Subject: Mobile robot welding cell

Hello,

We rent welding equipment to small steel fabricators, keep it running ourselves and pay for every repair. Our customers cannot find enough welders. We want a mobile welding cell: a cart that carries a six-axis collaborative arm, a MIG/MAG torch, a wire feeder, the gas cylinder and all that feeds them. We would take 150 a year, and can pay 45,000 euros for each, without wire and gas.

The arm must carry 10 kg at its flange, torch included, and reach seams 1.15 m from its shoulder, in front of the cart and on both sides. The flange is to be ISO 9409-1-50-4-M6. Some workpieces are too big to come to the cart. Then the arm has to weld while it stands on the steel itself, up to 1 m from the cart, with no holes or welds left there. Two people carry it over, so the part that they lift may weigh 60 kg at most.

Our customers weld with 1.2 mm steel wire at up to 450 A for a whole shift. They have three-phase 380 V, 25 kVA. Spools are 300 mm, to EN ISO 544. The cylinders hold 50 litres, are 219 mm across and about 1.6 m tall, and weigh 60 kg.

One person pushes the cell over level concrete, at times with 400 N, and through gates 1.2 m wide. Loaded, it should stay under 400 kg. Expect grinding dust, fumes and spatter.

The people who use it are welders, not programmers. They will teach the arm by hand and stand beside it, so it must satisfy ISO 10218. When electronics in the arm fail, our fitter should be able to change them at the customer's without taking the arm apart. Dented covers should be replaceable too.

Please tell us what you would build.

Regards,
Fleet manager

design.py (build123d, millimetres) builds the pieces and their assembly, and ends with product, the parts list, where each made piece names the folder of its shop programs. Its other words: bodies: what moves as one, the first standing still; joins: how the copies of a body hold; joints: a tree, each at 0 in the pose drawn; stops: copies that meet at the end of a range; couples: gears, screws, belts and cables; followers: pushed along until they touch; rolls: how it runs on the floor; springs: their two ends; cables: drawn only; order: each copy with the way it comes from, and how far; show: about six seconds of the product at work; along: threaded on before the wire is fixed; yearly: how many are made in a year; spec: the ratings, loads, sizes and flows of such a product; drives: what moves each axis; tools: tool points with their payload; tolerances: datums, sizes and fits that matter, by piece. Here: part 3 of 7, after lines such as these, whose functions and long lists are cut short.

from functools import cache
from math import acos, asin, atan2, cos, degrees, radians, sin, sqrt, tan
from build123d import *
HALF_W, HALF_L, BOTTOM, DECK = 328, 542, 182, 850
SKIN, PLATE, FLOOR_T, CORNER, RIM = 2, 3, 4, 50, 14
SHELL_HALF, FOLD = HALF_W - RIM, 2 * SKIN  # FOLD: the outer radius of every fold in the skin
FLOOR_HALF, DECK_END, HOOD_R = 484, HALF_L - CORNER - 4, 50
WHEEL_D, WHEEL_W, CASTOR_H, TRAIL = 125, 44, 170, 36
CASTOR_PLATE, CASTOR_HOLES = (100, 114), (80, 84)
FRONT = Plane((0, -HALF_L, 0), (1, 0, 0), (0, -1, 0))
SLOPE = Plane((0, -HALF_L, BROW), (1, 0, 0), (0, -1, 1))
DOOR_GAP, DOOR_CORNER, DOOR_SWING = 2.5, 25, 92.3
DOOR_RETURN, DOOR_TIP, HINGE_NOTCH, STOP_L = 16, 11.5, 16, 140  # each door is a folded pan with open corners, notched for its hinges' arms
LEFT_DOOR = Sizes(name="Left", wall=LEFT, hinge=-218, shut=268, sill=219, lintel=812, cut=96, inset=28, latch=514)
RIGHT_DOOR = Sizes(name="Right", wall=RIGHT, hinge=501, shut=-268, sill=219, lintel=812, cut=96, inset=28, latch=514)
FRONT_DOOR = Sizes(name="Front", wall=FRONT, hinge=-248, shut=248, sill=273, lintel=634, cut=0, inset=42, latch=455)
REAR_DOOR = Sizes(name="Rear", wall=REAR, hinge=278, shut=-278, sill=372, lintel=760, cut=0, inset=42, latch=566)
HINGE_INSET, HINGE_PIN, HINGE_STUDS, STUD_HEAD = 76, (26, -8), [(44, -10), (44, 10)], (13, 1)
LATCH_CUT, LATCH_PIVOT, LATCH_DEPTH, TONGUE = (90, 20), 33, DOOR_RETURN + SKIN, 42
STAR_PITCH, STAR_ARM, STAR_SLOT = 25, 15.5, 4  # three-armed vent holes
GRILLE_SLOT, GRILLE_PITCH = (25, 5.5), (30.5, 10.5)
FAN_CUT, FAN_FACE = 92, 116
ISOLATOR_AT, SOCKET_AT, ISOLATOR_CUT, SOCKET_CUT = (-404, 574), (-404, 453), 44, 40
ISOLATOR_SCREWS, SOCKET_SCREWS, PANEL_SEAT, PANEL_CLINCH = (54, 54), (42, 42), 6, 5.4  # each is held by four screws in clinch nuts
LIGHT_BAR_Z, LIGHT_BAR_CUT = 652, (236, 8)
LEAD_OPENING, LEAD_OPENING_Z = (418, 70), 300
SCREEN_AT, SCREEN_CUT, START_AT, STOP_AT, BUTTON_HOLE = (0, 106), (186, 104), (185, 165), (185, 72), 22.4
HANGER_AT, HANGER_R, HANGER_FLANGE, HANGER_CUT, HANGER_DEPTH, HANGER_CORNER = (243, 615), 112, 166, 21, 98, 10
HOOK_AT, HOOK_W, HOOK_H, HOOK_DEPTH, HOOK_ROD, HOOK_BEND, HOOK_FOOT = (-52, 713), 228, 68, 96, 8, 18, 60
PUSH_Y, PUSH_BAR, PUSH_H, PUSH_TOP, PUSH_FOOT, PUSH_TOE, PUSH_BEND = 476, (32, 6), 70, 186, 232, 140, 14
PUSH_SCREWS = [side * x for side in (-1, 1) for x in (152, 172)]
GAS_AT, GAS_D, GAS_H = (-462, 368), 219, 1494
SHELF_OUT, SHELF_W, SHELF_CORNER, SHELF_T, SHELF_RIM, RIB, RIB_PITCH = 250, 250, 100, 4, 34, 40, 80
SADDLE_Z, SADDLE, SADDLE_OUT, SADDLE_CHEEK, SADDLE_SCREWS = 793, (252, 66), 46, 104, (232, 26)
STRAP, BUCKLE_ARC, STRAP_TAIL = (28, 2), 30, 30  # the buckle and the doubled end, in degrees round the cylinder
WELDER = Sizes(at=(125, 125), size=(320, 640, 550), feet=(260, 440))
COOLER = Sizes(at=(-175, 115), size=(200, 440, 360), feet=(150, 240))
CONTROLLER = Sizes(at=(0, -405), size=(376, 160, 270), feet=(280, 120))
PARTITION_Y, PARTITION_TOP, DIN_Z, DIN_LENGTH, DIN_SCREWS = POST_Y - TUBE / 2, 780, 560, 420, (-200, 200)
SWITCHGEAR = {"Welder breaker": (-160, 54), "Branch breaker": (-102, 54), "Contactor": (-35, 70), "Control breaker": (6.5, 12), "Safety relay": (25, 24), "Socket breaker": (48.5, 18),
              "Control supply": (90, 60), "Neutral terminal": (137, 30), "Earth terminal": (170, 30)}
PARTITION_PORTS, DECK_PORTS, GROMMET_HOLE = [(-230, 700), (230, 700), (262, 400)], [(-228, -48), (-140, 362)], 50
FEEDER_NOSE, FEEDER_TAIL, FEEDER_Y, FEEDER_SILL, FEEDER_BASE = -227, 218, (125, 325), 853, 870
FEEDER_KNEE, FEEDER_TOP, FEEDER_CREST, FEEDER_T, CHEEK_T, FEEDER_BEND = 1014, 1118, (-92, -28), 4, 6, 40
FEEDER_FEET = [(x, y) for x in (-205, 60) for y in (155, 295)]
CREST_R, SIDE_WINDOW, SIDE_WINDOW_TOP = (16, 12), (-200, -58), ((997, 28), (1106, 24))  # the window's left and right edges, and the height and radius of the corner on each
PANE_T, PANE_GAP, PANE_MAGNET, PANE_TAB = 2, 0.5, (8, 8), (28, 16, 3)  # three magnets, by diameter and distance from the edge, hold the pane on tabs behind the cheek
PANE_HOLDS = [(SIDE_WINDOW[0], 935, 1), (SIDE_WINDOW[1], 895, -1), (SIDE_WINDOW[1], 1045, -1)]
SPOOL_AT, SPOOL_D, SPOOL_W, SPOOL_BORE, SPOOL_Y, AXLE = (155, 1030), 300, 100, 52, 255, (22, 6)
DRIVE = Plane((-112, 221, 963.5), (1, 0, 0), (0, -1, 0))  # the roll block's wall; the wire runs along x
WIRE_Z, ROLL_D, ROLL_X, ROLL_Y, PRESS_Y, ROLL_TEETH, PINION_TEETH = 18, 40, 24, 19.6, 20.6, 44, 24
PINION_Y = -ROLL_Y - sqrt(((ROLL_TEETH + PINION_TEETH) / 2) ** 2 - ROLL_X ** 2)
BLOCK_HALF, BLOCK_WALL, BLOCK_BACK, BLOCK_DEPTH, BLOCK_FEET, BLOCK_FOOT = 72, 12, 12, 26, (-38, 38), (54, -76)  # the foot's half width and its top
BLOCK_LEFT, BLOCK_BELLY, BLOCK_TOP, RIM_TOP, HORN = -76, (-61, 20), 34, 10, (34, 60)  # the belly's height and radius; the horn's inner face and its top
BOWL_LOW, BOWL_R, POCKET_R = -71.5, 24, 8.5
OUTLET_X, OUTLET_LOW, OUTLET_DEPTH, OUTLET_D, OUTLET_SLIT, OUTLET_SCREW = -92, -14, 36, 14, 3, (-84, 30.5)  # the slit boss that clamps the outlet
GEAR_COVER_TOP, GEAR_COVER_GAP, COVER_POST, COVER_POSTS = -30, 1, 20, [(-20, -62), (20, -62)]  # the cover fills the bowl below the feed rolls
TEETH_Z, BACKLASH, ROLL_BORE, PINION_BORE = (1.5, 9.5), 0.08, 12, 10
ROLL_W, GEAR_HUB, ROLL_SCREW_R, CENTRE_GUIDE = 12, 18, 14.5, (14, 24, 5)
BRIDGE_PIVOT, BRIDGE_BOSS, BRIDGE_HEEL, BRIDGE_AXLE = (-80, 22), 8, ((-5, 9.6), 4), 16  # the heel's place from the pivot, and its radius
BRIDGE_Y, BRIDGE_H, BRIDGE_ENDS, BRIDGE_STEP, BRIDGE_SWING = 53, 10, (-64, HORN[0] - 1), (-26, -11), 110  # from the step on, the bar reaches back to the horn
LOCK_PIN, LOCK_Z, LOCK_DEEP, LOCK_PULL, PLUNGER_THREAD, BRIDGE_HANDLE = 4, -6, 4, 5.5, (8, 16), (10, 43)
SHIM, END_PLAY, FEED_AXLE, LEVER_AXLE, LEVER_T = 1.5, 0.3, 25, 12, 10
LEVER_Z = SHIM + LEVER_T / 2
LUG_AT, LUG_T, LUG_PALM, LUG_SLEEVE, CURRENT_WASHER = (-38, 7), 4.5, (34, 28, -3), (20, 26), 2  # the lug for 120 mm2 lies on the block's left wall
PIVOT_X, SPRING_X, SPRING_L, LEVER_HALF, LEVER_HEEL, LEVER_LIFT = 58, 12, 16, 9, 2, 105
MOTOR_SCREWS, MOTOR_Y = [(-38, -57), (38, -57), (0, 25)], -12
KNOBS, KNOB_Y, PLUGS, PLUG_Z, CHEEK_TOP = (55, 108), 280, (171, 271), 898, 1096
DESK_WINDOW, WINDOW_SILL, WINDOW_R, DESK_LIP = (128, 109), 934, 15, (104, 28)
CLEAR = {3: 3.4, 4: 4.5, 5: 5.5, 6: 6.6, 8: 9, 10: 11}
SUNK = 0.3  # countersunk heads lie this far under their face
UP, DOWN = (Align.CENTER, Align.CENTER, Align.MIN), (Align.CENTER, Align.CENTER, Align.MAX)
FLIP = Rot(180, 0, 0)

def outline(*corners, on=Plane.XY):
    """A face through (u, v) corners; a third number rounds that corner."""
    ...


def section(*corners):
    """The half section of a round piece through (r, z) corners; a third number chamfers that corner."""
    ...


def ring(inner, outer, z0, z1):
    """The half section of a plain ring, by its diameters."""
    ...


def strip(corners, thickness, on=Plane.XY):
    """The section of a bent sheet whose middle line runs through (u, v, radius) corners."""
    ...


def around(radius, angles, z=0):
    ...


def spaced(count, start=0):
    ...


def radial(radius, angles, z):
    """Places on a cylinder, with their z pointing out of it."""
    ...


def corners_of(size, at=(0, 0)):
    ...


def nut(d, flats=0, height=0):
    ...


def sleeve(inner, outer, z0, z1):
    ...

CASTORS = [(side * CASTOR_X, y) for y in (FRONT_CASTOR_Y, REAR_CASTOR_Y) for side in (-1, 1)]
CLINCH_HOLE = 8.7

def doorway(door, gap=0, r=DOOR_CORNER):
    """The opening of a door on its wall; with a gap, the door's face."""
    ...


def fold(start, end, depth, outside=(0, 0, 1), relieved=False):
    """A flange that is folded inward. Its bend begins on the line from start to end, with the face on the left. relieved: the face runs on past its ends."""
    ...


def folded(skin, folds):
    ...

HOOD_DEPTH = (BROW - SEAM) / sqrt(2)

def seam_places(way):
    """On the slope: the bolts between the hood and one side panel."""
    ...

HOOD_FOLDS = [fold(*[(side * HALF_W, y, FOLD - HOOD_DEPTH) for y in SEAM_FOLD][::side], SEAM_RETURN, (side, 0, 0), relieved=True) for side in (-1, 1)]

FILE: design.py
def make_hood():
    """Drawn on the control slope."""
    with BuildPart() as block:
        extrude(outline((-HALF_W, -HOOD_DEPTH), (HALF_W, -HOOD_DEPTH), (HALF_W, 0, HOOD_R), (-HALF_W, 0, HOOD_R), on=Plane.XZ), 400, both=True)
        split(bisect_by=Plane(SLOPE.location.inverse() * FRONT.offset(-SKIN).location), keep=Keep.BOTTOM)
        split(bisect_by=Plane(SLOPE.location.inverse() * Pos(0, 0, DECK)), keep=Keep.BOTTOM)
    skin = [face for face in block.faces() if abs(face.normal_at().Y) < 0.01 and face.normal_at().Z > -0.5]
    with BuildPart() as rolled:
        thicken(skin, -SKIN)
    with BuildPart() as part:
        add(folded(rolled.part, HOOD_FOLDS))
        with Locations(*seam_places(-1), *seam_places(1)):
            Hole(CLINCH_HOLE / 2, SKIN + 1)
        with Locations(SCREEN_AT):
            Box(*SCREEN_CUT, 10, mode=Mode.SUBTRACT)
        with Locations(START_AT, STOP_AT):
            Hole(BUTTON_HOLE / 2, SKIN)
    return part.part


def hand_of(door):
    """1 if the latch is at the right, seen from outside."""
    return 1 if door.shut > door.hinge else -1


def latch_place(door):
    """On either hand the pivot is at the top, so that the handle hangs shut."""
    return Pos(door.shut - hand_of(door) * door.inset, door.latch)


def hinge_places(door):
    return [Pos(door.hinge, z) * Rot(0, 0, 90 - 90 * hand_of(door)) for z in (door.sill + HINGE_INSET, door.lintel - HINGE_INSET)]


def stars(u0, u1, z0, z1):
    """A field of three-armed vent holes, cut off square at its border."""
    step, half = STAR_PITCH * cos(radians(30)), STAR_SLOT / 2
    star = [Vector(*p).rotate(Axis.Z, a) for a in (0, 120, 240) for p in ((half, half * tan(radians(30))), (half, STAR_ARM), (-half, STAR_ARM))]
    columns, rows = round((u1 - u0 - 20) / step) + 1, round((z1 - z0) / STAR_PITCH) + 1
    first, border, holes = Vector((u0 + u1 - (columns - 1) * step) / 2, z0 - STAR_PITCH / 4), Face.make_rect(u1 - u0, z1 - z0, Plane(((u0 + u1) / 2, (z0 + z1) / 2, 0))), []
    for c in range(columns):
        for r in range(rows + 1):
            hole = Face(Wire.make_polygon([p + first + Vector(c * step, (r + c % 2 / 2) * STAR_PITCH) for p in star]))
            whole = 0 < c < columns - 1 and 0 < r < rows - 2
            holes += [hole] if whole else [face for part in hole.intersect(border) or [] for face in part.faces() if face.area > 30]
    return [hole.outer_wire() for hole in holes]


def grille(middle=452):
    """Rows of slots that fill an S-shaped field."""
    half = [(0, 142), (54, 113), (-69, 38), (-69, -9), (95, 88), (122, 71), (122, -71)]
    field, slots = half + [(-u, -z) for u, z in half], []
    for row in range(-13, 14):
        z = row * GRILLE_PITCH[1]
        cuts = sorted(a[0] + (b[0] - a[0]) * (z - a[1]) / (b[1] - a[1]) for a, b in zip(field, field[1:] + field[:1]) if (a[1] > z) != (b[1] > z))
        for left, right in zip(cuts[::2], cuts[1::2]):
            for column in range(-4, 5):
                u0, u1 = max(left, column * GRILLE_PITCH[0] - GRILLE_SLOT[0] / 2), min(right, column * GRILLE_PITCH[0] + GRILLE_SLOT[0] / 2)
                if u1 - u0 > 6:
                    slots.append(Wire.make_rect(u1 - u0, GRILLE_SLOT[1], Plane(((u0 + u1) / 2, middle + z, 0))))
    return slots


def door_face(door):
    return doorway(door, DOOR_GAP + FOLD, DOOR_TIP).face()


def door_folds(door):
    """One along each straight edge."""
    face = door_face(door)
    edges = [(edge @ 0, edge @ 1) for edge in face.edges().filter_by(GeomType.LINE)]
    return [fold(*((a, b) if (b - a).cross(face.center() - a).Z > 0 else (b, a)), DOOR_RETURN) for a, b in edges]


def door_leaf(door, vents):
    latch = Wire.make_rect(LATCH_CUT[1], LATCH_CUT[0], Plane(latch_place(door)))
    with BuildPart() as face:
        extrude(Face(door_face(door).outer_wire(), [latch, *vents]), SKIN, (0, 0, -1))
    with BuildPart() as part:
        add(folded(face.part, door_folds(door)))
        with Locations(*[at * Pos(DOOR_GAP, 0, -FOLD) for at in hinge_places(door)]):
            Box(2 * FOLD, HINGE_NOTCH, DOOR_RETURN, align=DOWN, mode=Mode.SUBTRACT)
    return part.part


# Each door's field of vents: left, right, bottom, top. Its filter mat reaches past it by an edge, and has a thickness
VENTS, MAT = {"Left": (-152, 63, 278, 756), "Right": (-194, 428, 258, 472), "Front": (-122, 122, 310, 594), "Rear": (-231, 231, 405, 499)}, (8, 10)


def make_left_door():
    return door_leaf(LEFT_DOOR, stars(*VENTS["Left"]))


def make_right_door():
    return door_leaf(RIGHT_DOOR, stars(*VENTS["Right"]))


def make_front_door():
    return door_leaf(FRONT_DOOR, grille())


def make_rear_door():
    return door_leaf(REAR_DOOR, stars(*VENTS["Rear"]))


def filter_mat(door):
    """Sticks to the inside of the door, behind its vents, and leaves room for the hinges."""
    (u0, u1, z0, z1), (edge, thick) = VENTS[door.name], MAT
    with BuildPart() as part:
        with Locations(((u0 + u1) / 2, (z0 + z1) / 2, -SKIN)):
            Box(u1 - u0 + 2 * edge, z1 - z0 + 2 * edge, thick, align=DOWN)
        with Locations(*hinge_places(door)):
            Box(106, 38, 40, mode=Mode.SUBTRACT)
    return part.part


def make_left_filter_mat():
    return filter_mat(LEFT_DOOR)


def make_right_filter_mat():
    return filter_mat(RIGHT_DOOR)


def make_front_filter_mat():
    return filter_mat(FRONT_DOOR)


def make_rear_filter_mat():
    return filter_mat(REAR_DOOR)


def name_plate(size):
    with BuildPart() as part:
        with BuildSketch():
            RectangleRounded(*size, 3)
        extrude(amount=1)
    return part.part


STOP_PATH = [(16, -1.5 * SKIN), (3, -1.5 * SKIN, FOLD - SKIN / 2), (3, -DOOR_RETURN - SKIN / 2, FOLD - SKIN / 2), (-9, -DOOR_RETURN - SKIN / 2)]


@cache
def make_door_stop():
    """Origin on the edge of the opening, x away from the door. The door's flange shuts against its lip, and the latch's tongue catches behind it."""
    with BuildPart() as part:
        extrude(strip(STOP_PATH, SKIN, Plane.XZ), STOP_L / 2, both=True)
    return part.part


@cache
def make_hinge_arm():
    """Origin on the edge of the opening; x toward the door."""
    x, z = HINGE_PIN
    with BuildPart() as part:
        extrude(outline((-22, -2), (-22, -6), (-10, -6), (-10, -40, 8), (x + 3, -40, 8), (x + 3, z), (x - 3, z), (x - 3, -34), (-4, -34), (-4, -2), on=Plane.XZ), 6, both=True)
        with Locations(Pos(x, 0, z) * Rot(90, 0, 0)):
            Cylinder(5.5, 12)
            Cylinder(2.5, 36)
    return part.part


@cache
def make_hinge_leaf():
    x, z = HINGE_PIN
    with BuildPart() as part:
        extrude(outline((x, -2), (x, -5), (52, -5), (52, -2), on=Plane.XZ), 18, both=True)
        with Locations(Pos(x, 0, z) * Rot(90, 0, 0)):
            Cylinder(5.5, 36)
            Cylinder(2.54, 36, mode=Mode.SUBTRACT)
            Box(20, 20, 12.2, mode=Mode.SUBTRACT)
        with Locations(*[(*at, -2) for at in HINGE_STUDS]):
            CounterBoreHole(CLEAR[5] / 2, STUD_HEAD[0] / 2 + 0.2, STUD_HEAD[1] + 0.2, 3)
    return part.part


@cache
def make_weld_stud():
    with BuildPart() as part:
        revolve(section((0, 0), (STUD_HEAD[0] / 2, 0), (STUD_HEAD[0] / 2, -STUD_HEAD[1]), (2.5, -STUD_HEAD[1]), (2.5, -10, 0.4), (0, -10)))
    return part.part


@cache
def make_castor_nut():
    with BuildPart() as part:
        add(nut(8, 13, 9.5))
        revolve(ring(8, 22, 0, 1.5))
    return part.part


def barbed(cut, depth):
    """The body of a panel part that snaps into a cut-out of the skin, with room for the powder coat. Its spring clips are drawn as solid barbs."""
    w, h = cut[0] / 2 - 0.25, cut[1] / 2 - 0.25
    with BuildPart() as part:
        Box(2 * w, 2 * h, depth, align=DOWN)
        extrude(outline((-h - 0.85, -SKIN - 0.2), (-h, -SKIN - 4), (h, -SKIN - 4), (h + 0.85, -SKIN - 0.2), on=Plane.YZ), min(w / 2, 10), both=True)
    return part.part


@cache
def make_latch_housing():
    with BuildPart() as part:
        with BuildSketch():
            SlotOverall(LATCH_CUT[0] + 18, LATCH_CUT[1] + 6, rotation=90)
        extrude(amount=4, taper=15)
        add(barbed(LATCH_CUT[::-1], LATCH_DEPTH))
        with Locations(*[(side * 6, LATCH_PIVOT - 9.05, -LATCH_DEPTH) for side in (-1, 1)]):  # stops of the tongue, for either hand
            Box(2.8, 4, 3, align=DOWN)
        with Locations((0, LATCH_PIVOT, 4)):
            Hole(5.04)
    return part.part


@cache
def make_latch_handle():
    with BuildPart() as part:
        with BuildSketch(Plane.XY.offset(4.05)):
            with Locations((0, -LATCH_PIVOT)):
                SlotOverall(LATCH_CUT[0] + 6, 17, rotation=90)
        extrude(amount=5)
        fillet(part.faces().sort_by(Axis.Z)[-1].edges(), 3)
        with Locations((0, -8, 9.05)):  # seam between the head and the lever
            Box(20, 1, 3, mode=Mode.SUBTRACT)
        with Locations((0, 0, 4.05)):
            Cylinder(5, LATCH_DEPTH + 4.1, align=DOWN)
        with Locations((0, 0, -LATCH_DEPTH - 0.05)):
            Box(7, 7, 2.8, align=DOWN)
        with Locations(Pos(0, 0, -LATCH_DEPTH - 2.85) * FLIP):
            Hole(2, 10)
    return part.part


@cache
def make_latch_tongue():
    with BuildPart() as part:
        with BuildSketch():
            with Locations((TONGUE / 2 - 3.5, 0)):
                RectangleRounded(TONGUE + 7, 14, 6.9)
            Rectangle(7.2, 7.2, mode=Mode.SUBTRACT)
        extrude(amount=-3)
    return part.part


def hanger_flange(slots):
    with BuildPart() as part:
        with BuildSketch() as blank:
            Circle(HANGER_FLANGE)
            Circle(HANGER_R, mode=Mode.SUBTRACT)
            split(bisect_by=Plane((0, HANGER_CUT, 0), z_dir=(0, 1, 0)))
            tips = blank.vertices().sort_by(Axis.X)
            fillet([tips[0], tips[-1]], HANGER_CORNER)
            for radius in slots:
                for start in (20, 93):
                    SlotArc(Edge.make_circle(radius, Plane.XY, start, start + 67), 9, mode=Mode.SUBTRACT)
        extrude(amount=SKIN)
    return part.part


def make_hanger_back():
    return hanger_flange(())


def make_hanger_front():
    return hanger_flange((HANGER_R + 17, HANGER_R + 37))


HANGER_FROM = 11  # degrees above the level at which the arch begins


def make_hanger_arch():
    with BuildPart() as part:
        revolve(Rot(0, 0, HANGER_FROM) * ring(2 * HANGER_R, 2 * (HANGER_R + SKIN), SKIN, HANGER_DEPTH - SKIN), Axis.Z, 180 - 2 * HANGER_FROM)
    return part.part


HOOK_PATH = [(HOOK_FOOT - HOOK_W / 2, HOOK_H, 0), (-HOOK_W / 2, HOOK_H, 0), (-HOOK_W / 2, 0, 0), (-HOOK_W / 2, 0, HOOK_DEPTH), (-HOOK_W / 2, HOOK_H, HOOK_DEPTH),
             (HOOK_W / 2, HOOK_H, HOOK_DEPTH), (HOOK_W / 2, 0, HOOK_DEPTH), (HOOK_W / 2, 0, 0), (HOOK_W / 2, HOOK_H, 0), (HOOK_W / 2 - HOOK_FOOT, HOOK_H, 0)]


def make_lead_hook():
    with BuildPart() as part:
        with BuildLine():
            FilletPolyline(*HOOK_PATH, radius=HOOK_BEND)
        with BuildSketch(Plane(HOOK_PATH[0], z_dir=(-1, 0, 0))):
            Circle(HOOK_ROD / 2)
        sweep()
    return part.part


PUSH_PATH = [(-PUSH_TOE, PUSH_BAR[1] / 2), (-PUSH_FOOT, PUSH_BAR[1] / 2, PUSH_BEND), (-PUSH_TOP, PUSH_H, 2 * PUSH_BEND),
             (PUSH_TOP, PUSH_H, 2 * PUSH_BEND), (PUSH_FOOT, PUSH_BAR[1] / 2, PUSH_BEND), (PUSH_TOE, PUSH_BAR[1] / 2)]


def make_push_rail():
    with BuildPart() as part:
        extrude(strip(PUSH_PATH, PUSH_BAR[1], Plane.XZ), PUSH_BAR[0] / 2, both=True)
        with Locations(*[(x, 0, PUSH_BAR[1]) for x in PUSH_SCREWS]):
            Hole(3, PUSH_BAR[1])
    return part.part


@cache
def make_lifting_eye():
    with BuildPart() as part:
        revolve(section((0, -17), (5, -17, 0.9), (5, 0), (12.5, 0), (12.5, 3.6), (3, 8), (0, 8)))
        with Locations(Pos(0, 0, 22.5) * Rot(90, 0, 0)):
            Torus(17.5, 5)
    return part.part


# ---------------------------------------------------------------- castors: origin in the middle of the plate's top
AXLE_Z, FORK = WHEEL_D / 2 - CASTOR_H, WHEEL_W / 2 + 3

PEDAL_AT, PEDAL_TURN, WHEEL_BEARING = (78, -45), 12, (15, 25)


def castor_plate(thickness):
    with BuildPart() as part:
        with BuildSketch():
            RectangleRounded(*CASTOR_PLATE, 8)
            with Locations(*corners_of(CASTOR_HOLES)):
                Circle(CLEAR[8] / 2, mode=Mode.SUBTRACT)
        extrude(amount=-thickness)
    return part.part


@cache
def make_castor_pad():
    return castor_plate(BOTTOM - CASTOR_H)


@cache
def make_fixed_fork():
    with BuildPart() as part:
        add(castor_plate(4))
        for side in (-1, 1):
            extrude(outline((-29, -4), (-29, -60), (-19, AXLE_Z - 17, 8), (19, AXLE_Z - 17, 8), (29, -60), (29, -4), on=Plane.YZ.offset(side * (FORK + 2))), 2, both=True)
            extrude(outline((-17, -8), (-17, -50), (-11, -68, 5), (11, -68, 5), (17, -50), (17, -8), on=Plane.YZ.offset(side * (FORK + 4))), 1, both=True, mode=Mode.SUBTRACT)  # pressed panel
        with Locations(Pos(0, 0, AXLE_Z) * Rot(0, 90, 0)):
            Hole(5.1)
        with Locations(Pos(0, 0, -52) * Rot(0, 90, 0)):
            Hole(3)
    return part.part


@cache
def make_swivel_plate():
    with BuildPart() as part:
        add(castor_plate(4))
        revolve(section((0, -4), (38, -4), (38, -11.9), (8, -11.9), (8, -22.1), (15, -22.1), (15, -26), (0, -26)))
    return part.part


@cache
def make_swivel_fork():
    with BuildPart() as part:
        revolve(section((8.04, -12), (39, -12), (39, -18), (34, -22), (8.04, -22)))
        for side in (-1, 1):
            extrude(outline((-30, -20), (-30, -62, 30), (TRAIL - 10, AXLE_Z - 22, 14), (TRAIL + 24, AXLE_Z - 6, 14), (18, -20), on=Plane.YZ.offset(side * (FORK + 2))), 2, both=True)
            extrude(outline((10, -24), (30, -66), (88, -52), (88, -40), (26, -24), on=Plane.YZ.offset(side * (FORK + 2.5))), 2.5, both=True)
        with Locations(Pos(0, *PEDAL_AT) * Rot(0, 90, 0)):  # the pedal's pin
            Cylinder(3, 2 * FORK)
        with Locations(*[Pos(side * (FORK + 5), 52, -54) * Rot(13, 0, 0) for side in (-1, 1)]):  # pressed ribs
            Box(2, 36, 3)
        with Locations(*[Pos(side * (FORK + 3), y, z) * Rot(0, 90 * side, 0) for side in (-1, 1) for y, z in ((4, -50), (18, -66), (48, -44), PEDAL_AT)]):
            Cylinder(3.5, 3.5, align=UP)  # rivets
        with Locations(Pos(0, TRAIL, AXLE_Z) * Rot(0, 90, 0)):
            Hole(5.1)
    return part.part


@cache
def make_brake_pedal():
    """Trodden down, it sets its shoe on the tyre. The toggle that keeps it there is inside the castor."""
    with BuildPart() as part:
        extrude(outline((72, -38, 4), (112, -38, 4), (113, -44), (146, -42), (146, -46), (116, -52), (114, -66, 3), (104, -66), (104, -80), (96, -73), (90, -64), (72, -50, 4), on=Plane.YZ), FORK - 0.2, both=True)
        with Locations(Pos(0, *PEDAL_AT) * Rot(0, 90, 0)):
            Hole(3.04)
    return part.part


@cache
def make_tyre():
    r, w = WHEEL_D / 2, WHEEL_W / 2
    with BuildPart() as part:
        revolve(outline((40, -w + 2), (50, -w + 2), (51, -w), (r, -w, 7), (r, w, 7), (51, w), (50, w - 2), (40, w - 2), on=Plane.XZ))
    return part.part


@cache
def make_wheel_hub():
    w, bore = FORK - 0.4, WHEEL_BEARING[1] / 2
    with BuildPart() as part:
        revolve(section((bore, -w), (16, -w), (18, -13), (34, -11), (38, -20), (40, -20), (40, 20), (38, 20), (34, 11), (18, 13), (16, w), (bore, w)))
        with PolarLocations(27, 12):  # ribs
            Box(23, 2, 32)
    return part.part


def make_wheel_bearing():
    """Its rollers and seals are drawn as one ring."""
    return sleeve(WHEEL_BEARING[0] + 0.06, WHEEL_BEARING[1], 0.4 - FORK, FORK - 0.4)


def make_axle_sleeve():
    """The axle bolt clamps the fork's legs against it, and the wheel runs on it."""
    return sleeve(10.2, WHEEL_BEARING[0], -FORK, FORK)


# ---------------------------------------------------------------- gas cylinder, its shelf and its saddle
SHELF_PATH = [(0, -SHELF_W / 2 - 1.5), (-SHELF_OUT - 1.5, -SHELF_W / 2 - 1.5, SHELF_CORNER + 1.5), (-SHELF_OUT - 1.5, SHELF_W / 2 + 1.5, SHELF_CORNER + 1.5), (0, SHELF_W / 2 + 1.5)]
RIB_IN, RIB_OUT, RIB_WALL, RIB_R, RIB_BEVEL = 40, SHELF_OUT - 46, 2.5, 4, 30


def make_shelf():
    with BuildPart() as part:
        extrude(outline((0, -SHELF_W / 2), (0, SHELF_W / 2), (-SHELF_OUT, SHELF_W / 2, SHELF_CORNER), (-SHELF_OUT, -SHELF_W / 2, SHELF_CORNER)), SHELF_T)
    return part.part


def make_shelf_foot():
    """Takes the place of the castor's pad under the shelf, and carries the ribs' inner ends. Origin on the castor."""
    x, y = CASTORS[2]
    x0, x1, y0, y1 = RIB_IN - HALF_W - x, CASTOR_PLATE[0] / 2, GAS_AT[1] - RIB_PITCH - RIB / 2 - 3 - y, CASTOR_PLATE[1] / 2
    with BuildPart() as part:
        extrude(outline((x0, y0, 2), (x0 + RIB, y0, 8), (x1, -y1, 8), (x1, y1, 8), (x0, y1, 2)), CASTOR_H - BOTTOM)
        with Locations(*corners_of(CASTOR_HOLES)):
            Hole(CLEAR[8] / 2)
    return part.part


def make_shelf_rim():
    with BuildPart() as part:
        extrude(strip(SHELF_PATH, PLATE), SHELF_RIM, (0, 0, 1))
    return part.part


@cache
def make_shelf_rib():
    with BuildPart() as part:
        with BuildSketch(Plane.YZ.offset(RIB_IN)):
            RectangleRounded(RIB, RIB, RIB_R)
            RectangleRounded(RIB - 2 * RIB_WALL, RIB - 2 * RIB_WALL, RIB_R - RIB_WALL, mode=Mode.SUBTRACT)
        extrude(amount=-RIB_IN - RIB_OUT - RIB)
        split(bisect_by=Plane((-RIB_OUT, 0, 0), z_dir=(cos(radians(RIB_BEVEL)), 0, sin(radians(RIB_BEVEL)))))
    return part.part


GAS_OUT, STRAP_Z = -GAS_AT[0] - HALF_W, 21


SADDLE_PATH = [(side * (SADDLE[1] - PLATE) / 2, *rest) for side in (-1, 1) for rest in [(SADDLE_OUT,), (PLATE / 2, 1.5 * PLATE)][::-side]]


def make_saddle():
    with BuildPart() as part:
        extrude(strip(SADDLE_PATH, PLATE, Plane.YZ), SADDLE[0] / 2, both=True)
        with Locations(Pos(0, 0, GAS_OUT) * Rot(90, 0, 0)):
            Hole(GAS_D / 2)
        with Locations(*[(*at, PLATE) for at in corners_of(SADDLE_SCREWS)]):
            Hole(CLEAR[6] / 2, PLATE)
    return part.part


@cache
def make_saddle_cheek():
    y = SADDLE[1] / 2 - PLATE
    with BuildPart() as part:
        with BuildSketch():
            add(outline((-y, PLATE, 4), (y, PLATE, 4), (y, SADDLE_OUT), (-y, SADDLE_OUT)))
            with Locations((0, STRAP_Z)):
                SlotOverall(STRAP[0] + 8, 5, mode=Mode.SUBTRACT)
        extrude(amount=PLATE / 2, both=True)
    return part.part


def make_strap():
    """A loop round the cylinder and through both cheeks."""
    with BuildPart() as part:
        for grow, mode in ((STRAP[1], Mode.ADD), (0, Mode.SUBTRACT)):
            r, low = GAS_D / 2 + grow, STRAP_Z + 2.45 - grow
            extrude(outline((-r, low, 3 + grow), (r, low, 3 + grow), (r, GAS_OUT + r, r - 0.1), (-r, GAS_OUT + r, r - 0.1), on=Plane.XZ), STRAP[0] / 2, both=True, mode=mode)
        beside_buckle = Plane((0, 0, GAS_OUT), Z, Y).location * Rot(0, 0, 0.5)
        revolve(beside_buckle * ring(GAS_D + STRAP[1], GAS_D + 4 * STRAP[1], -STRAP[0] / 2, STRAP[0] / 2), Axis((0, 0, GAS_OUT), Y), STRAP_TAIL)
    return part.part


def make_buckle():
    r = GAS_D / 2 + STRAP[1]
    with BuildPart() as part:
        revolve(section((r + 0.05, -STRAP[0] / 2), (r - 1.5, -STRAP[0] / 2), (r - 1.5, -STRAP[0] / 2 - 3), (r + 6, -STRAP[0] / 2 - 3, 1), (r + 6, STRAP[0] / 2 + 3, 1),
                        (r - 1.5, STRAP[0] / 2 + 3), (r - 1.5, STRAP[0] / 2), (r + 0.05, STRAP[0] / 2)), Axis.Z, BUCKLE_ARC)
        with Locations(*[Rot(0, 0, BUCKLE_ARC / 2) * Pos(r + 3, 0, side * (STRAP[0] / 2 + 3)) * Rot(0, 90, 0) for side in (-1, 1)]):  # finger notches
            Cylinder(9, 6, align=UP, mode=Mode.SUBTRACT)
        with Locations(*[Rot(0, 0, angle) * Pos(r + 4, 0) for angle in (3, BUCKLE_ARC - 3)]):  # slots for the webbing
            Box(12, 4, STRAP[0], mode=Mode.SUBTRACT)
    return part.part


def make_gas_cylinder():
    """Its valve and regulator are drawn as one plain head."""
    r = GAS_D / 2
    with BuildPart() as part:
        revolve(outline((0, 0), (r, 0, 6), (r, GAS_H, 72), (34, GAS_H), (34, GAS_H + 46, 2), (24, GAS_H + 46), (24, GAS_H + 54), (28, GAS_H + 54), (28, GAS_H + 66), (26.5, GAS_H + 67),
                        (28, GAS_H + 68), (28, GAS_H + 100, 10), (0, GAS_H + 100), on=Plane.XZ))
        revolve(outline((0, 12), (r - 5.5, 12, 20), (r - 5.5, GAS_H - 8, 66), (0, GAS_H - 8), on=Plane.XZ), mode=Mode.SUBTRACT)
    return part.part


# ---------------------------------------------------------------- bought electrical parts
def boxed_unit(unit, port_z):
    """A cased unit on four tapped feet, with a louvred face and three terminals toward the rear."""
    w, l, h = unit.size
    with BuildPart() as part:
        with Locations((0, 0, 16)):
            Box(w, l, h - 16, align=UP)
        fillet(part.edges().filter_by(Axis.Y), 8)
        with Locations(*corners_of(unit.feet)):
            Cylinder(15, 16, align=UP)
            Cylinder(4, 15, align=UP, mode=Mode.SUBTRACT)
        face = Plane((0, l / 2, 0), (-1, 0, 0), (0, 1, 0))
        with Locations(*[face * Pos(0, z) for z in range(port_z + 30, h - 40, 24)]):
            Box(w - 70, 10, 8, mode=Mode.SUBTRACT)
        with Locations(*[face * Pos(x, port_z) for x in (-w / 4, 0, w / 4)]):
            Cylinder(14, 16, mode=Mode.SUBTRACT)
    return part.part


def make_power_source():
    return boxed_unit(WELDER, 110)


def make_water_cooler():
    return boxed_unit(COOLER, 110)


def make_controller():
    return boxed_unit(CONTROLLER, 60)


def make_din_rail():
    with BuildPart() as part:
        extrude(strip([(-17.5, 7), (-13, 7), (-13, 0.5), (13, 0.5), (13, 7), (17.5, 7)], 1, Plane.YZ), DIN_LENGTH / 2, both=True)
        with Locations(*[(x, 0, 1) for x in DIN_SCREWS]):
            Hole(CLEAR[6] / 2)
    return part.part


def make_earth_lug():
    with BuildPart() as part:
        with BuildSketch():
            with Locations((0, 4)):
                SlotOverall(20, 12, rotation=90)
            Circle(3.2, mode=Mode.SUBTRACT)
        extrude(amount=1)
        with Locations(Pos(0, 9, 3.5) * Rot(-90, 0, 0)):
            Cylinder(3.4, 10, align=UP)
    return part.part


def din_unit(name):
    side = [(17.5, 7.5), (17.5, 6.45), (17, 6.45), (17.6, 4), (42, 4), (42, 52), (23, 52), (23, 72)]
    with BuildPart() as part:
        extrude(outline(*side, *[(-y, z) for y, z in side[::-1]], on=Plane.YZ), SWITCHGEAR[name][1] / 2, both=True)
    return part.part


@cache
def make_filter_fan():
    with BuildPart() as part:
        Box(FAN_FACE, FAN_FACE, 12, align=UP)
        fillet(part.edges().filter_by(Axis.Z), 4)
        for k in range(9):
            y = 11 * k - 47
            extrude(outline((y, 12.1), (y + 3, 4), (y + 8, 4), (y + 5, 12.1), on=Plane.YZ), FAN_FACE / 2 - 4, both=True, mode=Mode.SUBTRACT)
        add(barbed((FAN_CUT, FAN_CUT), 40))
        with Locations((0, 0, 5)):
            Cylinder(42, 45, align=DOWN, mode=Mode.SUBTRACT)
        with Locations((0, 0, -10)):
            Cylinder(16, 25, align=DOWN)
            with PolarLocations(0, 3, angular_range=180):
                Box(88, 14, 2, align=DOWN)
    return part.part


def make_touchscreen():
    with BuildPart() as part:
        with BuildSketch():
            RectangleRounded(SCREEN_CUT[0] + 12, SCREEN_CUT[1] + 10, 4)
        extrude(amount=1.5)
        add(barbed(SCREEN_CUT, 34))
    return part.part


def make_light_bar():
    with BuildPart() as part:
        with BuildSketch():
            SlotOverall(LIGHT_BAR_CUT[0] + 12, LIGHT_BAR_CUT[1] + 4)
        extrude(amount=2)
        add(barbed(LIGHT_BAR_CUT, 12))
    return part.part


def make_lead_brush():
    """Snaps into the rear opening. Its two rows of bristles, drawn as one plate with a slit, part for the leads."""
    w, h = LEAD_OPENING
    with BuildPart() as part:
        with BuildSketch():
            RectangleRounded(w + 16, h + 16, 8)
        extrude(amount=4)
        add(barbed((w - 12, h), 8))  # it passes between the opening's round corners
        with Locations((0, 0, 4)):
            Box(w - 30, h - 14, 8, align=DOWN, mode=Mode.SUBTRACT)
        Box(w - 30, 1, 20, mode=Mode.SUBTRACT)
    return part.part


def make_isolator():
    with BuildPart() as part:
        Box(66, 66, 12, align=UP)
        fillet(part.edges().filter_by(Axis.Z), 4)
        Cylinder(29, 24, align=UP)
        Box(ISOLATOR_CUT - 0.5, ISOLATOR_CUT - 0.5, 70, align=DOWN)
        with Locations(*[(*at, 12) for at in corners_of(ISOLATOR_SCREWS)]):
            CounterBoreHole(CLEAR[4] / 2, 4, 12 - PANEL_SEAT, 12)
        with Locations(*radial(29, spaced(4, 45), 18)):  # for padlocks
            Box(7, 12, 12, mode=Mode.SUBTRACT)
        with Locations((0, 0, 24)):
            Hole(4.04, 20)
    return part.part


def make_isolator_knob():
    with BuildPart() as part:
        revolve(section((0, 6), (4, 6), (4, 24.1), (30, 24.1), (30, 34), (27, 34), (27, 28), (0, 28)))
        with Locations((0, 0, 28)):
            Box(11, 55, 10, align=UP)
        with Locations(*around(21.5, spaced(4, 45), 28)):  # for padlocks
            Hole(4.25, 4)
    return part.part


def make_service_socket():
    with BuildPart() as part:
        Box(54, 54, 8, align=UP)
        fillet(part.edges().filter_by(Axis.Z), 3)
        Cylinder(22, 10, align=UP)
        Cylinder(SOCKET_CUT / 2 - 0.25, 26, align=DOWN)
        with Locations((-10, 9, 10), (10, 9, 10)):  # for a plug of two round pins
            Hole(2.75, 12)
        with Locations(Pos(0, 0, 10), *[Pos(side * 7, -11, 10) * Rot(0, 0, -30 * side) for side in (-1, 1)]):  # for a plug of three blades
            Box(2.5, 8, 24, mode=Mode.SUBTRACT)
        with Locations(*[(*at, 8) for at in corners_of(SOCKET_SCREWS)]):
            CounterBoreHole(CLEAR[4] / 2, 4, 8 - PANEL_SEAT, 8)
    return part.part


def make_start_button():
    with BuildPart() as part:
        revolve(section((0, -36), (9, -36), (9, -16), (11, -16), (11, 0), (17, 0), (17, 5, 2), (12, 5), (12, 3.5), (10, 3.5), (10, 6, 1), (0, 6)))
    return part.part


def make_stop_switch():
    with BuildPart() as part:
        revolve(section((0, -52), (10, -52), (10, -16), (11, -16), (11, 0), (23, 0), (25, 26), (22.5, 26), (21, 4), (9, 4), (9, 14), (5.04, 14), (5.04, 0), (0, 0)))
        with Locations(Pos(0, 0, 34) * Rot(0, 90, 0)):  # the guard is open at its sides
            Cylinder(19, 60, mode=Mode.SUBTRACT)
    return part.part


def make_stop_mushroom():
    with BuildPart() as part:
        revolve(outline((0, 5), (5, 5), (5, 19), (17, 19), (17, 30, 6), (0, 31), on=Plane.XZ))
    return part.part


def grommet(sheet):
    r = GROMMET_HOLE / 2
    with BuildPart() as part:
        revolve(section((r - 3, 2.5, 0.5), (r + 4, 2.5, 1), (r + 4, 0), (r, 0), (r, -sheet), (r + 0.8, -sheet), (r - 1, -sheet - 3), (r - 3, -sheet - 3)))
    return part.part


@cache
def make_deck_grommet():
    return grommet(PLATE)


@cache
def make_partition_grommet():
    return grommet(SKIN)


# ================================================================ wire feeder: its plates are drawn in the cart's x and z
FEEDER_SLOPE = degrees(atan2(FEEDER_TOP - FEEDER_KNEE, FEEDER_CREST[0] - FEEDER_NOSE))
FEEDER_INSIDE = (FEEDER_Y[0] + CHEEK_T, FEEDER_Y[1] - FEEDER_T)
FEEDER_NOSE_LINE = [(FEEDER_CREST[0], FEEDER_TOP, FEEDER_BEND), (FEEDER_NOSE, FEEDER_KNEE, FEEDER_BEND), (FEEDER_NOSE, FEEDER_SILL)]
FEEDER_DESK = Plane(Pos(FEEDER_NOSE, KNOB_Y, FEEDER_KNEE) * Rot(0, -FEEDER_SLOPE, 0))
FEEDER_FACE = Plane((FEEDER_NOSE, 0, 0), (0, -1, 0), (-1, 0, 0))


def feeder_window():
    left, right = SIDE_WINDOW
    return outline((left, FEEDER_BASE + 2), (right, FEEDER_BASE + 2), (right, *SIDE_WINDOW_TOP[1]), (left, *SIDE_WINDOW_TOP[0]))


PANE_MAGNETS = [(x + inward * PANE_MAGNET[1], z) for x, z, inward in PANE_HOLDS]


def make_side_pane():
    """The tinted cover over the rolls. A finger through the desk's window pushes it out for threading."""
    with BuildPart() as part:
        with BuildSketch():
            add(feeder_window())
            offset(amount=-PANE_GAP)
        extrude(amount=PANE_T)
        with Locations(*PANE_MAGNETS):
            Hole(PANE_MAGNET[0] / 2 + 0.05)
    return part.part


@cache
def make_pane_tab():
    with BuildPart() as part:
        with BuildSketch():
            RectangleRounded(*PANE_TAB[:2], 4)
        extrude(amount=-PANE_TAB[2])
    return part.part


@cache
def make_pane_magnet():
    with BuildPart() as part:
        Cylinder(PANE_MAGNET[0] / 2, PANE_T, align=UP)
    return part.part


def make_feeder_base():
    with BuildPart() as part:
        extrude(outline(*[(x, FEEDER_INSIDE[k]) for x, k in ((FEEDER_NOSE + FEEDER_T, 0), (FEEDER_TAIL, 0), (FEEDER_TAIL, 1), (FEEDER_NOSE + FEEDER_T, 1))]), -FEEDER_T)
        with Locations(*FEEDER_FEET):
            Hole(CLEAR[6] / 2)
        with Locations(*[(DRIVE.origin.X + x, DRIVE.origin.Y - 8) for x in BLOCK_FEET]):
            Hole(CLEAR[8] / 2)
    return part.part


def make_front_cheek():
    with BuildPart() as part:
        extrude(outline((FEEDER_TAIL, FEEDER_SILL), (FEEDER_TAIL, FEEDER_BASE), (FEEDER_CREST[1], FEEDER_BASE), (FEEDER_CREST[1], FEEDER_TOP, CREST_R[0]), *FEEDER_NOSE_LINE), CHEEK_T)
        extrude(feeder_window(), CHEEK_T, mode=Mode.SUBTRACT)
    return part.part


def make_rear_cheek():
    with BuildPart() as part:
        extrude(outline((FEEDER_TAIL, FEEDER_SILL), (FEEDER_TAIL, CHEEK_TOP, 28), (FEEDER_CREST[1], CHEEK_TOP), (FEEDER_CREST[1], FEEDER_TOP, CREST_R[1]), *FEEDER_NOSE_LINE), FEEDER_T)
        extrude(feeder_window(), FEEDER_T, mode=Mode.SUBTRACT)
    return part.part


CHEEK_RIM_PATH = [(FEEDER_TAIL - FEEDER_T / 2, FEEDER_BASE), (FEEDER_TAIL - FEEDER_T / 2, CHEEK_TOP - FEEDER_T / 2, 28 - FEEDER_T / 2), (FEEDER_CREST[1], CHEEK_TOP - FEEDER_T / 2)]
CHEEK_RIM_W = 20


def make_cheek_rim():
    with BuildPart() as part:
        extrude(strip(CHEEK_RIM_PATH, FEEDER_T), CHEEK_RIM_W / 2, both=True)
    return part.part


FEEDER_PATH = [(FEEDER_NOSE + FEEDER_T / 2, FEEDER_SILL), (FEEDER_NOSE + FEEDER_T / 2, FEEDER_KNEE - FEEDER_T / 2 * tan(radians(45 - FEEDER_SLOPE / 2)), FEEDER_BEND - FEEDER_T / 2),
               (FEEDER_CREST[0] + FEEDER_T / 2 * tan(radians(FEEDER_SLOPE / 2)), FEEDER_TOP - FEEDER_T / 2, FEEDER_BEND - FEEDER_T / 2), (FEEDER_CREST[1] - CREST_R[0], FEEDER_TOP - FEEDER_T / 2)]


def make_feeder_front():
    end, across = FEEDER_DESK.from_local_coords((DESK_WINDOW[0], 0, 10)), FEEDER_DESK.from_local_coords((DESK_WINDOW[0], 0, -10))
    with BuildPart() as window:
        extrude(outline((FEEDER_NOSE - 10, WINDOW_SILL), (across.X, WINDOW_SILL), (across.X, across.Z), (end.X, end.Z), (FEEDER_NOSE - 10, end.Z), on=Plane.XZ.offset(-FEEDER_Y[0])), DESK_WINDOW[1], (0, 1, 0))
        fillet(window.edges().filter_by(Axis.X).group_by(Axis.Z)[0].sort_by(Axis.Y)[-1], WINDOW_R)
    with BuildPart() as part:
        extrude(strip(FEEDER_PATH, FEEDER_T, Plane.XZ.offset(-FEEDER_INSIDE[0])), FEEDER_INSIDE[1] - FEEDER_INSIDE[0], (0, 1, 0))
        add(window.part, mode=Mode.SUBTRACT)
        with Locations((FEEDER_NOSE, sum(PLUGS) / 2, FEEDER_SILL)):
            Box(20, 140, 22, mode=Mode.SUBTRACT)
        with Locations(*[FEEDER_DESK * Pos(x, 0) for x in KNOBS]):
            Hole(5.2, FEEDER_T)
        with Locations(*[FEEDER_FACE * Pos(-y, PLUG_Z) for y in PLUGS]):
            Hole(12.5, FEEDER_T)
    return part.part


def make_desk_lip():
    """Hangs under the desk, along its window."""
    with BuildPart() as part:
        extrude(outline((-DESK_LIP[0], -DESK_LIP[1], 2), (0, -DESK_LIP[1], 2), (0, 0), (-DESK_LIP[0], 0)), FEEDER_T)
    return part.part


@cache
def make_blanking_plug():
    with BuildPart() as part:
        revolve(section((0, 4), (16, 4, 1), (16, 0), (12.4, 0), (12.4, -FEEDER_T - 0.05), (13, -FEEDER_T - 0.05), (12, -FEEDER_T - 4), (11, -FEEDER_T - 4), (11, 1), (0, 1)))
    return part.part


@cache
def make_potentiometer():
    with BuildPart() as part:
        revolve(section((0, -14), (12, -14), (12, 0), (5, 0), (5, 8), (3.03, 8), (3.03, -6), (0, -6)))
    return part.part


@cache
def make_potentiometer_shaft():
    with BuildPart() as part:
        revolve(section((0, -5.95), (3, -5.95), (3, 17, 0.4), (0, 17)))
    return part.part


def make_setting_knob():
    with BuildPart() as part:
        revolve(section((2.99, 8.5), (11.5, 8.5), (10.5, 20, 1), (0, 20), (0, 17), (2.99, 17)))
    return part.part


SPOOL_Z = FEEDER_INSIDE[1] - SPOOL_Y  # along the axle, from the cheek
FELT_T, FELT_FREE, SPOOL_PIN = 5.8, 6, 44.5
# The hub ends 60 inside the spool and the knob carries the rest, so that the spool comes off in front of the arm's base
HUB_SEAT, HUB_END, KNOB_THREAD = 50.2, SPOOL_Z + 60, 40
# A spring of 60 N presses the hub on the felt through a keyed washer, for about 10 N of pull on the wire
AXLE_L, AXLE_FLAT, WASHER_Z, WASHER_T = SPOOL_Z + 32, (9, 16), SPOOL_Z + 20, 2
BRAKE_WIRE, BRAKE_COILS, BRAKE_FREE, BRAKE_L = (2, 29), 3, 38, 16


def make_spool_axle():
    with BuildPart() as part:
        revolve(ring(AXLE[0] - 2 * AXLE[1], AXLE[0], 0, AXLE_L))
        with Locations((0, 0, AXLE_L)):
            Hole(6, 32)
        with Locations((AXLE_FLAT[0] + 5, 0, AXLE_L)):
            Box(10, AXLE[0], AXLE_FLAT[1], align=DOWN, mode=Mode.SUBTRACT)
    return part.part


def make_brake_felt():
    return sleeve(AXLE[0] + 12, 60, 0, FELT_FREE)


def make_spool_brake_washer():
    with BuildPart() as part:
        with BuildSketch():
            Circle(17)
            Circle(AXLE[0] / 2 + 0.2, mode=Mode.SUBTRACT)
            with Locations((AXLE_FLAT[0] + 2.2, 0)):
                Rectangle(4, 14)
        extrude(amount=WASHER_T)
    return part.part


def make_spool_brake_spring():
    return sleeve(BRAKE_WIRE[1] - 2 * BRAKE_WIRE[0], BRAKE_WIRE[1], 0, BRAKE_L)


def make_spool_brake_screw():
    with BuildPart() as part:
        revolve(section((0, -30), (6, -30, 1), (6, 0), (15, 0), (15, 2), (9, 2), (9, 9, 1), (0, 9)))
        with BuildSketch(Plane.XY.offset(9)):
            RegularPolygon(4, 6, major_radius=False)
        extrude(amount=-5, mode=Mode.SUBTRACT)
    return part.part


def make_spool_hub():
    """For spools to EN ISO 544: bore 50.5 to 53, width 100 to 103."""
    bore, seat, knob = AXLE[0] / 2 + 0.25, HUB_SEAT / 2, KNOB_THREAD / 2
    with BuildPart() as part:
        revolve(section((bore + 6, FELT_T), (30, FELT_T), (30, 10), (22, 18), (22, SPOOL_Z - 20), (53, SPOOL_Z - 5), (53, SPOOL_Z), (seat, SPOOL_Z), (seat, HUB_END, 1), (knob, HUB_END, 0.5),
                        (knob, HUB_END - 20), (18, HUB_END - 20), (18, WASHER_Z), (bore, WASHER_Z, 0.5), (bore, 12), (bore + 6, 8)))
        with Locations((SPOOL_PIN, 0, SPOOL_Z)):
            Cylinder(4.7, 12, align=UP)
    return part.part


def make_spool():
    """EN ISO 544 S300: 300 x 100, bore 52, drive hole at 44.5."""
    r, z0, z1 = SPOOL_D / 2, SPOOL_Z, SPOOL_Z + SPOOL_W
    with BuildPart() as part:
        revolve(section((SPOOL_BORE / 2, z0), (r, z0), (r, z0 + 4), (80, z0 + 4), (80, z1 - 4), (r, z1 - 4), (r, z1), (SPOOL_BORE / 2, z1)))
        with BuildSketch(Plane.XY.offset(z0)) as windows:
            Circle(r - 19)
            Circle(95, mode=Mode.SUBTRACT)
            for angle in (45, 135):
                add(outline((0, 0), (160, -55), (160, 55)).rotate(Axis.Z, angle), mode=Mode.SUBTRACT)
                add(outline((0, 0), (160, -55), (160, 55)).rotate(Axis.Z, angle + 180), mode=Mode.SUBTRACT)
            fillet(windows.vertices(), 7)
        extrude(amount=SPOOL_W, mode=Mode.SUBTRACT)
        with Locations((SPOOL_PIN, 0, z0)):
            Cylinder(5, 16, align=UP, mode=Mode.SUBTRACT)
    return part.part


def make_wire_coil():
    return sleeve(160, 212, SPOOL_Z + 4, SPOOL_Z + SPOOL_W - 4)


def make_spool_screw():
    """z = 0 on the spool's face. It screws into the hub, and turns with it."""
    seat, knob = HUB_SEAT / 2, KNOB_THREAD / 2
    with BuildPart() as part:
        revolve(section((16.5, -56), (knob, -56, 1), (knob, -36), (seat, -36, 1), (seat, 0), (28.5, 0), (28.5, 2), (20, 4), (20, 8, 1), (0, 8), (0, -2), (16.5, -2)))
    return part.part


BLOCK_SPACER, BUSH_FLANGE = 6, 2  # spacers and bushes insulate the block, which is at the welding voltage
BLOCK_LOW = FEEDER_BASE + BLOCK_SPACER - DRIVE.origin.Z
ROLLS = [(side * ROLL_X, -ROLL_Y) for side in (-1, 1)]
PIVOTS = [(side * PIVOT_X, PRESS_Y) for side in (-1, 1)]
WIRE_PORTS = [Pos(BLOCK_HALF, 0, WIRE_Z) * Rot(0, 90, 0), Pos(OUTLET_X, 0, WIRE_Z) * Rot(0, -90, 0)]
PLUNGER_SEAT, LUG_SEAT = Pos(BLOCK_HALF, BRIDGE_Y, LOCK_Z) * Rot(0, 90, 0), Pos(BLOCK_LEFT, *LUG_AT) * Rot(0, -90, 0)
OUTLET_SCREW_SEAT = Pos(OUTLET_SCREW[0], RIM_TOP, OUTLET_SCREW[1]) * Rot(-90, 0, 0)
BOWL_HALF, HORN_L = BLOCK_HALF - BLOCK_WALL, BLOCK_HALF - HORN[0]


def make_roll_block():
    """A back plate with a round-bellied bowl for the gears, a slit boss for the outlet, and a horn for the bridge's lock. Levers and bridge open onto the bowl's rim."""
    foot, waist = BLOCK_FOOT
    with BuildPart() as part:
        extrude(outline((-foot, BLOCK_LOW), (foot, BLOCK_LOW), (foot, waist, POCKET_R), (BLOCK_HALF, *BLOCK_BELLY), (BLOCK_HALF, HORN[1], 4), (*HORN, 2), (HORN[0], BLOCK_TOP, POCKET_R), (OUTLET_X, BLOCK_TOP, 10),
                        (OUTLET_X, OUTLET_LOW, 3), (BLOCK_LEFT, OUTLET_LOW, POCKET_R), (BLOCK_LEFT, *BLOCK_BELLY), (-foot, waist, POCKET_R), on=Plane.XY.offset(-BLOCK_BACK)), BLOCK_BACK + OUTLET_DEPTH)
        left, right, top = OUTLET_X - 1, BLOCK_HALF + 1, HORN[1] + 1
        extrude(outline((left, RIM_TOP), (-BOWL_HALF, RIM_TOP), (-BOWL_HALF, BOWL_LOW, BOWL_R), (BOWL_HALF, BOWL_LOW, BOWL_R), (BOWL_HALF, RIM_TOP), (right, RIM_TOP), (right, top), (left, top)), OUTLET_DEPTH, mode=Mode.SUBTRACT)
        extrude(outline((left, BLOCK_LOW), (right, BLOCK_LOW), (right, top), (-BOWL_HALF, top), (-BOWL_HALF, OUTLET_LOW), (left, OUTLET_LOW), on=Plane.XY.offset(BLOCK_DEPTH)), OUTLET_DEPTH - BLOCK_DEPTH, mode=Mode.SUBTRACT)
        with Locations(*ROLLS, *PIVOTS, BRIDGE_PIVOT):
            Hole(3, BLOCK_BACK)
        with Locations((0, PINION_Y)):
            Hole(6, BLOCK_BACK)
        with Locations(*MOTOR_SCREWS):
            CounterSinkHole(CLEAR[5] / 2, 5.6 + SUNK, BLOCK_BACK, 90)
        with Locations((0, 0)):
            Hole(CENTRE_GUIDE[2] / 2, BLOCK_BACK)
        with Locations(*COVER_POSTS):
            Hole(1.5, BLOCK_BACK)
        with Locations(WIRE_PORTS[0]):
            Hole(5, BLOCK_WALL)
        with Locations(LUG_SEAT):
            Hole(5, -BLOCK_LEFT - BOWL_HALF)
        with Locations((OUTLET_X, 0, WIRE_Z)):
            Box(-OUTLET_X - BOWL_HALF, OUTLET_SLIT, OUTLET_DEPTH, align=(Align.MIN, Align.CENTER, Align.MIN), mode=Mode.SUBTRACT)
        with Locations(WIRE_PORTS[1]):
            Hole(OUTLET_D / 2, -OUTLET_X - BOWL_HALF)
        with Locations(OUTLET_SCREW_SEAT):
            Hole(2.5, RIM_TOP - OUTLET_LOW)
            Hole(CLEAR[5] / 2, RIM_TOP)
        with Locations(PLUNGER_SEAT):
            CounterBoreHole(3.4, PLUNGER_THREAD[0] / 2, PLUNGER_THREAD[1], HORN_L)
        with Locations(*[Pos(x, BLOCK_LOW, 8) * Rot(90, 0, 0) for x in BLOCK_FEET]):
            Hole(3, 13)
    return part.part


def make_gear_cover():
    """Keeps fingers from the pinion and its meshes. The feed rolls come off past it."""
    x, low, r = BOWL_HALF - GEAR_COVER_GAP, BOWL_LOW + GEAR_COVER_GAP, BOWL_R - GEAR_COVER_GAP
    with BuildPart() as part:
        extrude(outline((-x, low, r), (x, low, r), (x, GEAR_COVER_TOP, 3), (-x, GEAR_COVER_TOP, 3)), SKIN)
        with Locations(*ROLLS):
            Hole(ROLL_D / 2 + GEAR_COVER_GAP)
        with Locations(*COVER_POSTS):
            Hole(CLEAR[3] / 2)
    return part.part


def make_pressure_bridge():
    """In the block's coordinates. It carries the pressure screws. When the handle is pulled it swings up with their setting, past its dead centre, and stays there on its heel."""
    (left, right), (step, back), (heel, heel_r), half = BRIDGE_ENDS, BRIDGE_STEP, BRIDGE_HEEL, BRIDGE_H / 2
    with BuildPart() as part:
        with BuildSketch(Plane.XY.offset(SHIM)) as side:
            for at, r in ((BRIDGE_PIVOT, BRIDGE_BOSS), (Vector(BRIDGE_PIVOT) + heel, heel_r), ((left, BRIDGE_Y), half)):
                with Locations(at):
                    Circle(r)
            make_hull()
            with Locations(((left + right) / 2, BRIDGE_Y)):
                Rectangle(right - left, BRIDGE_H)
            fillet(side.vertices().sort_by_distance((left + half, BRIDGE_Y - half, 0))[0], 6)
        extrude(amount=BRIDGE_AXLE - END_PLAY - SHIM)
        with Locations((step, BRIDGE_Y, back)):
            Box(right - step, BRIDGE_H, SHIM - back, align=(Align.MIN, Align.CENTER, Align.MIN))
        with Locations(BRIDGE_PIVOT):
            Hole(4.025)
        with Locations(*[Pos(x, BRIDGE_Y + half, LEVER_Z) * Rot(-90, 0, 0) for x in (-SPRING_X, SPRING_X)]):
            Hole(5, BRIDGE_H)
        with Locations(Pos(right, BRIDGE_Y, LOCK_Z) * Rot(0, 90, 0)):
            Hole(LOCK_PIN / 2 + 0.05, LOCK_DEEP + 2)
    return part.part


def make_plunger_body():
    """z = 0 on the horn's outer face. Its long nose guides the pin up to the bridge."""
    d, length = PLUNGER_THREAD
    with BuildPart() as part:
        with BuildSketch():
            RegularPolygon(5, 6, major_radius=False)
        extrude(amount=4)
        revolve(section((0, 0.5 - HORN_L), (3.35, 0.5 - HORN_L, 0.3), (3.35, 2 - length), (d / 2, 2 - length), (d / 2, 0), (0, 0)))
        Hole(LOCK_PIN / 2 + 0.02)
    return part.part


def make_release_pin():
    """z = 0 on the horn's outer face. The plunger's spring keeps it in the bridge."""
    r, tip = LOCK_PIN / 2 - 0.02, BRIDGE_ENDS[1] - LOCK_DEEP - BLOCK_HALF
    with BuildPart() as part:
        revolve(section((0, tip), (r, tip, 0.4), (r, 16), (0, 16)))
    return part.part


def make_bridge_handle():
    """The plunger's grip, in line with the bridge."""
    r, (d, length) = LOCK_PIN / 2 - 0.02, BRIDGE_HANDLE
    with BuildPart() as part:
        revolve(section((0, 16), (r, 16), (r, 4.05), (d / 2, 4.05, 0.5), (d / 2, length, 1), (0, length)))
    return part.part


def make_centre_guide():
    """Leads the wire from one pair of rolls to the next. It is pressed in with a wire through all three guides."""
    d, height, spigot = CENTRE_GUIDE
    with BuildPart() as part:
        revolve(section((0, -10), (spigot / 2 + 0.015, -10, 0.4), (spigot / 2 + 0.015, 0), (d / 2, 0), (d / 2, height, 0.5), (0, height)))
        with Locations(*radial(d / 2, [0], WIRE_Z)):
            CounterSinkHole(1, 2.5, d, 90)
    return part.part


@cache
def make_insulating_bush():
    with BuildPart() as part:
        revolve(section((3.1, -BUSH_FLANGE), (9, -BUSH_FLANGE), (9, 0), (4.35, 0), (4.35, FEEDER_T - 0.4), (3.1, FEEDER_T - 0.4)))
    return part.part

def gear(teeth):
    """Involute teeth of module 1, with a tooth on +x."""
    base, root, tip = teeth / 2 * cos(radians(20)), teeth / 2 - 1.25, teeth / 2 + 1
    involute = lambda r: (t := sqrt(max(r * r / base ** 2 - 1, 0))) - atan2(t, 1)
    half = lambda r: degrees((radians(90) - BACKLASH) / teeth + involute(teeth / 2) - involute(r))
    radii = [root, *(max(base, root + 0.3) + (tip - max(base, root + 0.3)) * k / 3 for k in range(4))]
    flank = [(r, -half(r)) for r in radii] + [(r, half(r)) for r in radii[::-1]]
    return outline(*[(r * cos(radians(a + turn)), r * sin(radians(a + turn))) for turn in spaced(teeth) for r, a in flank])
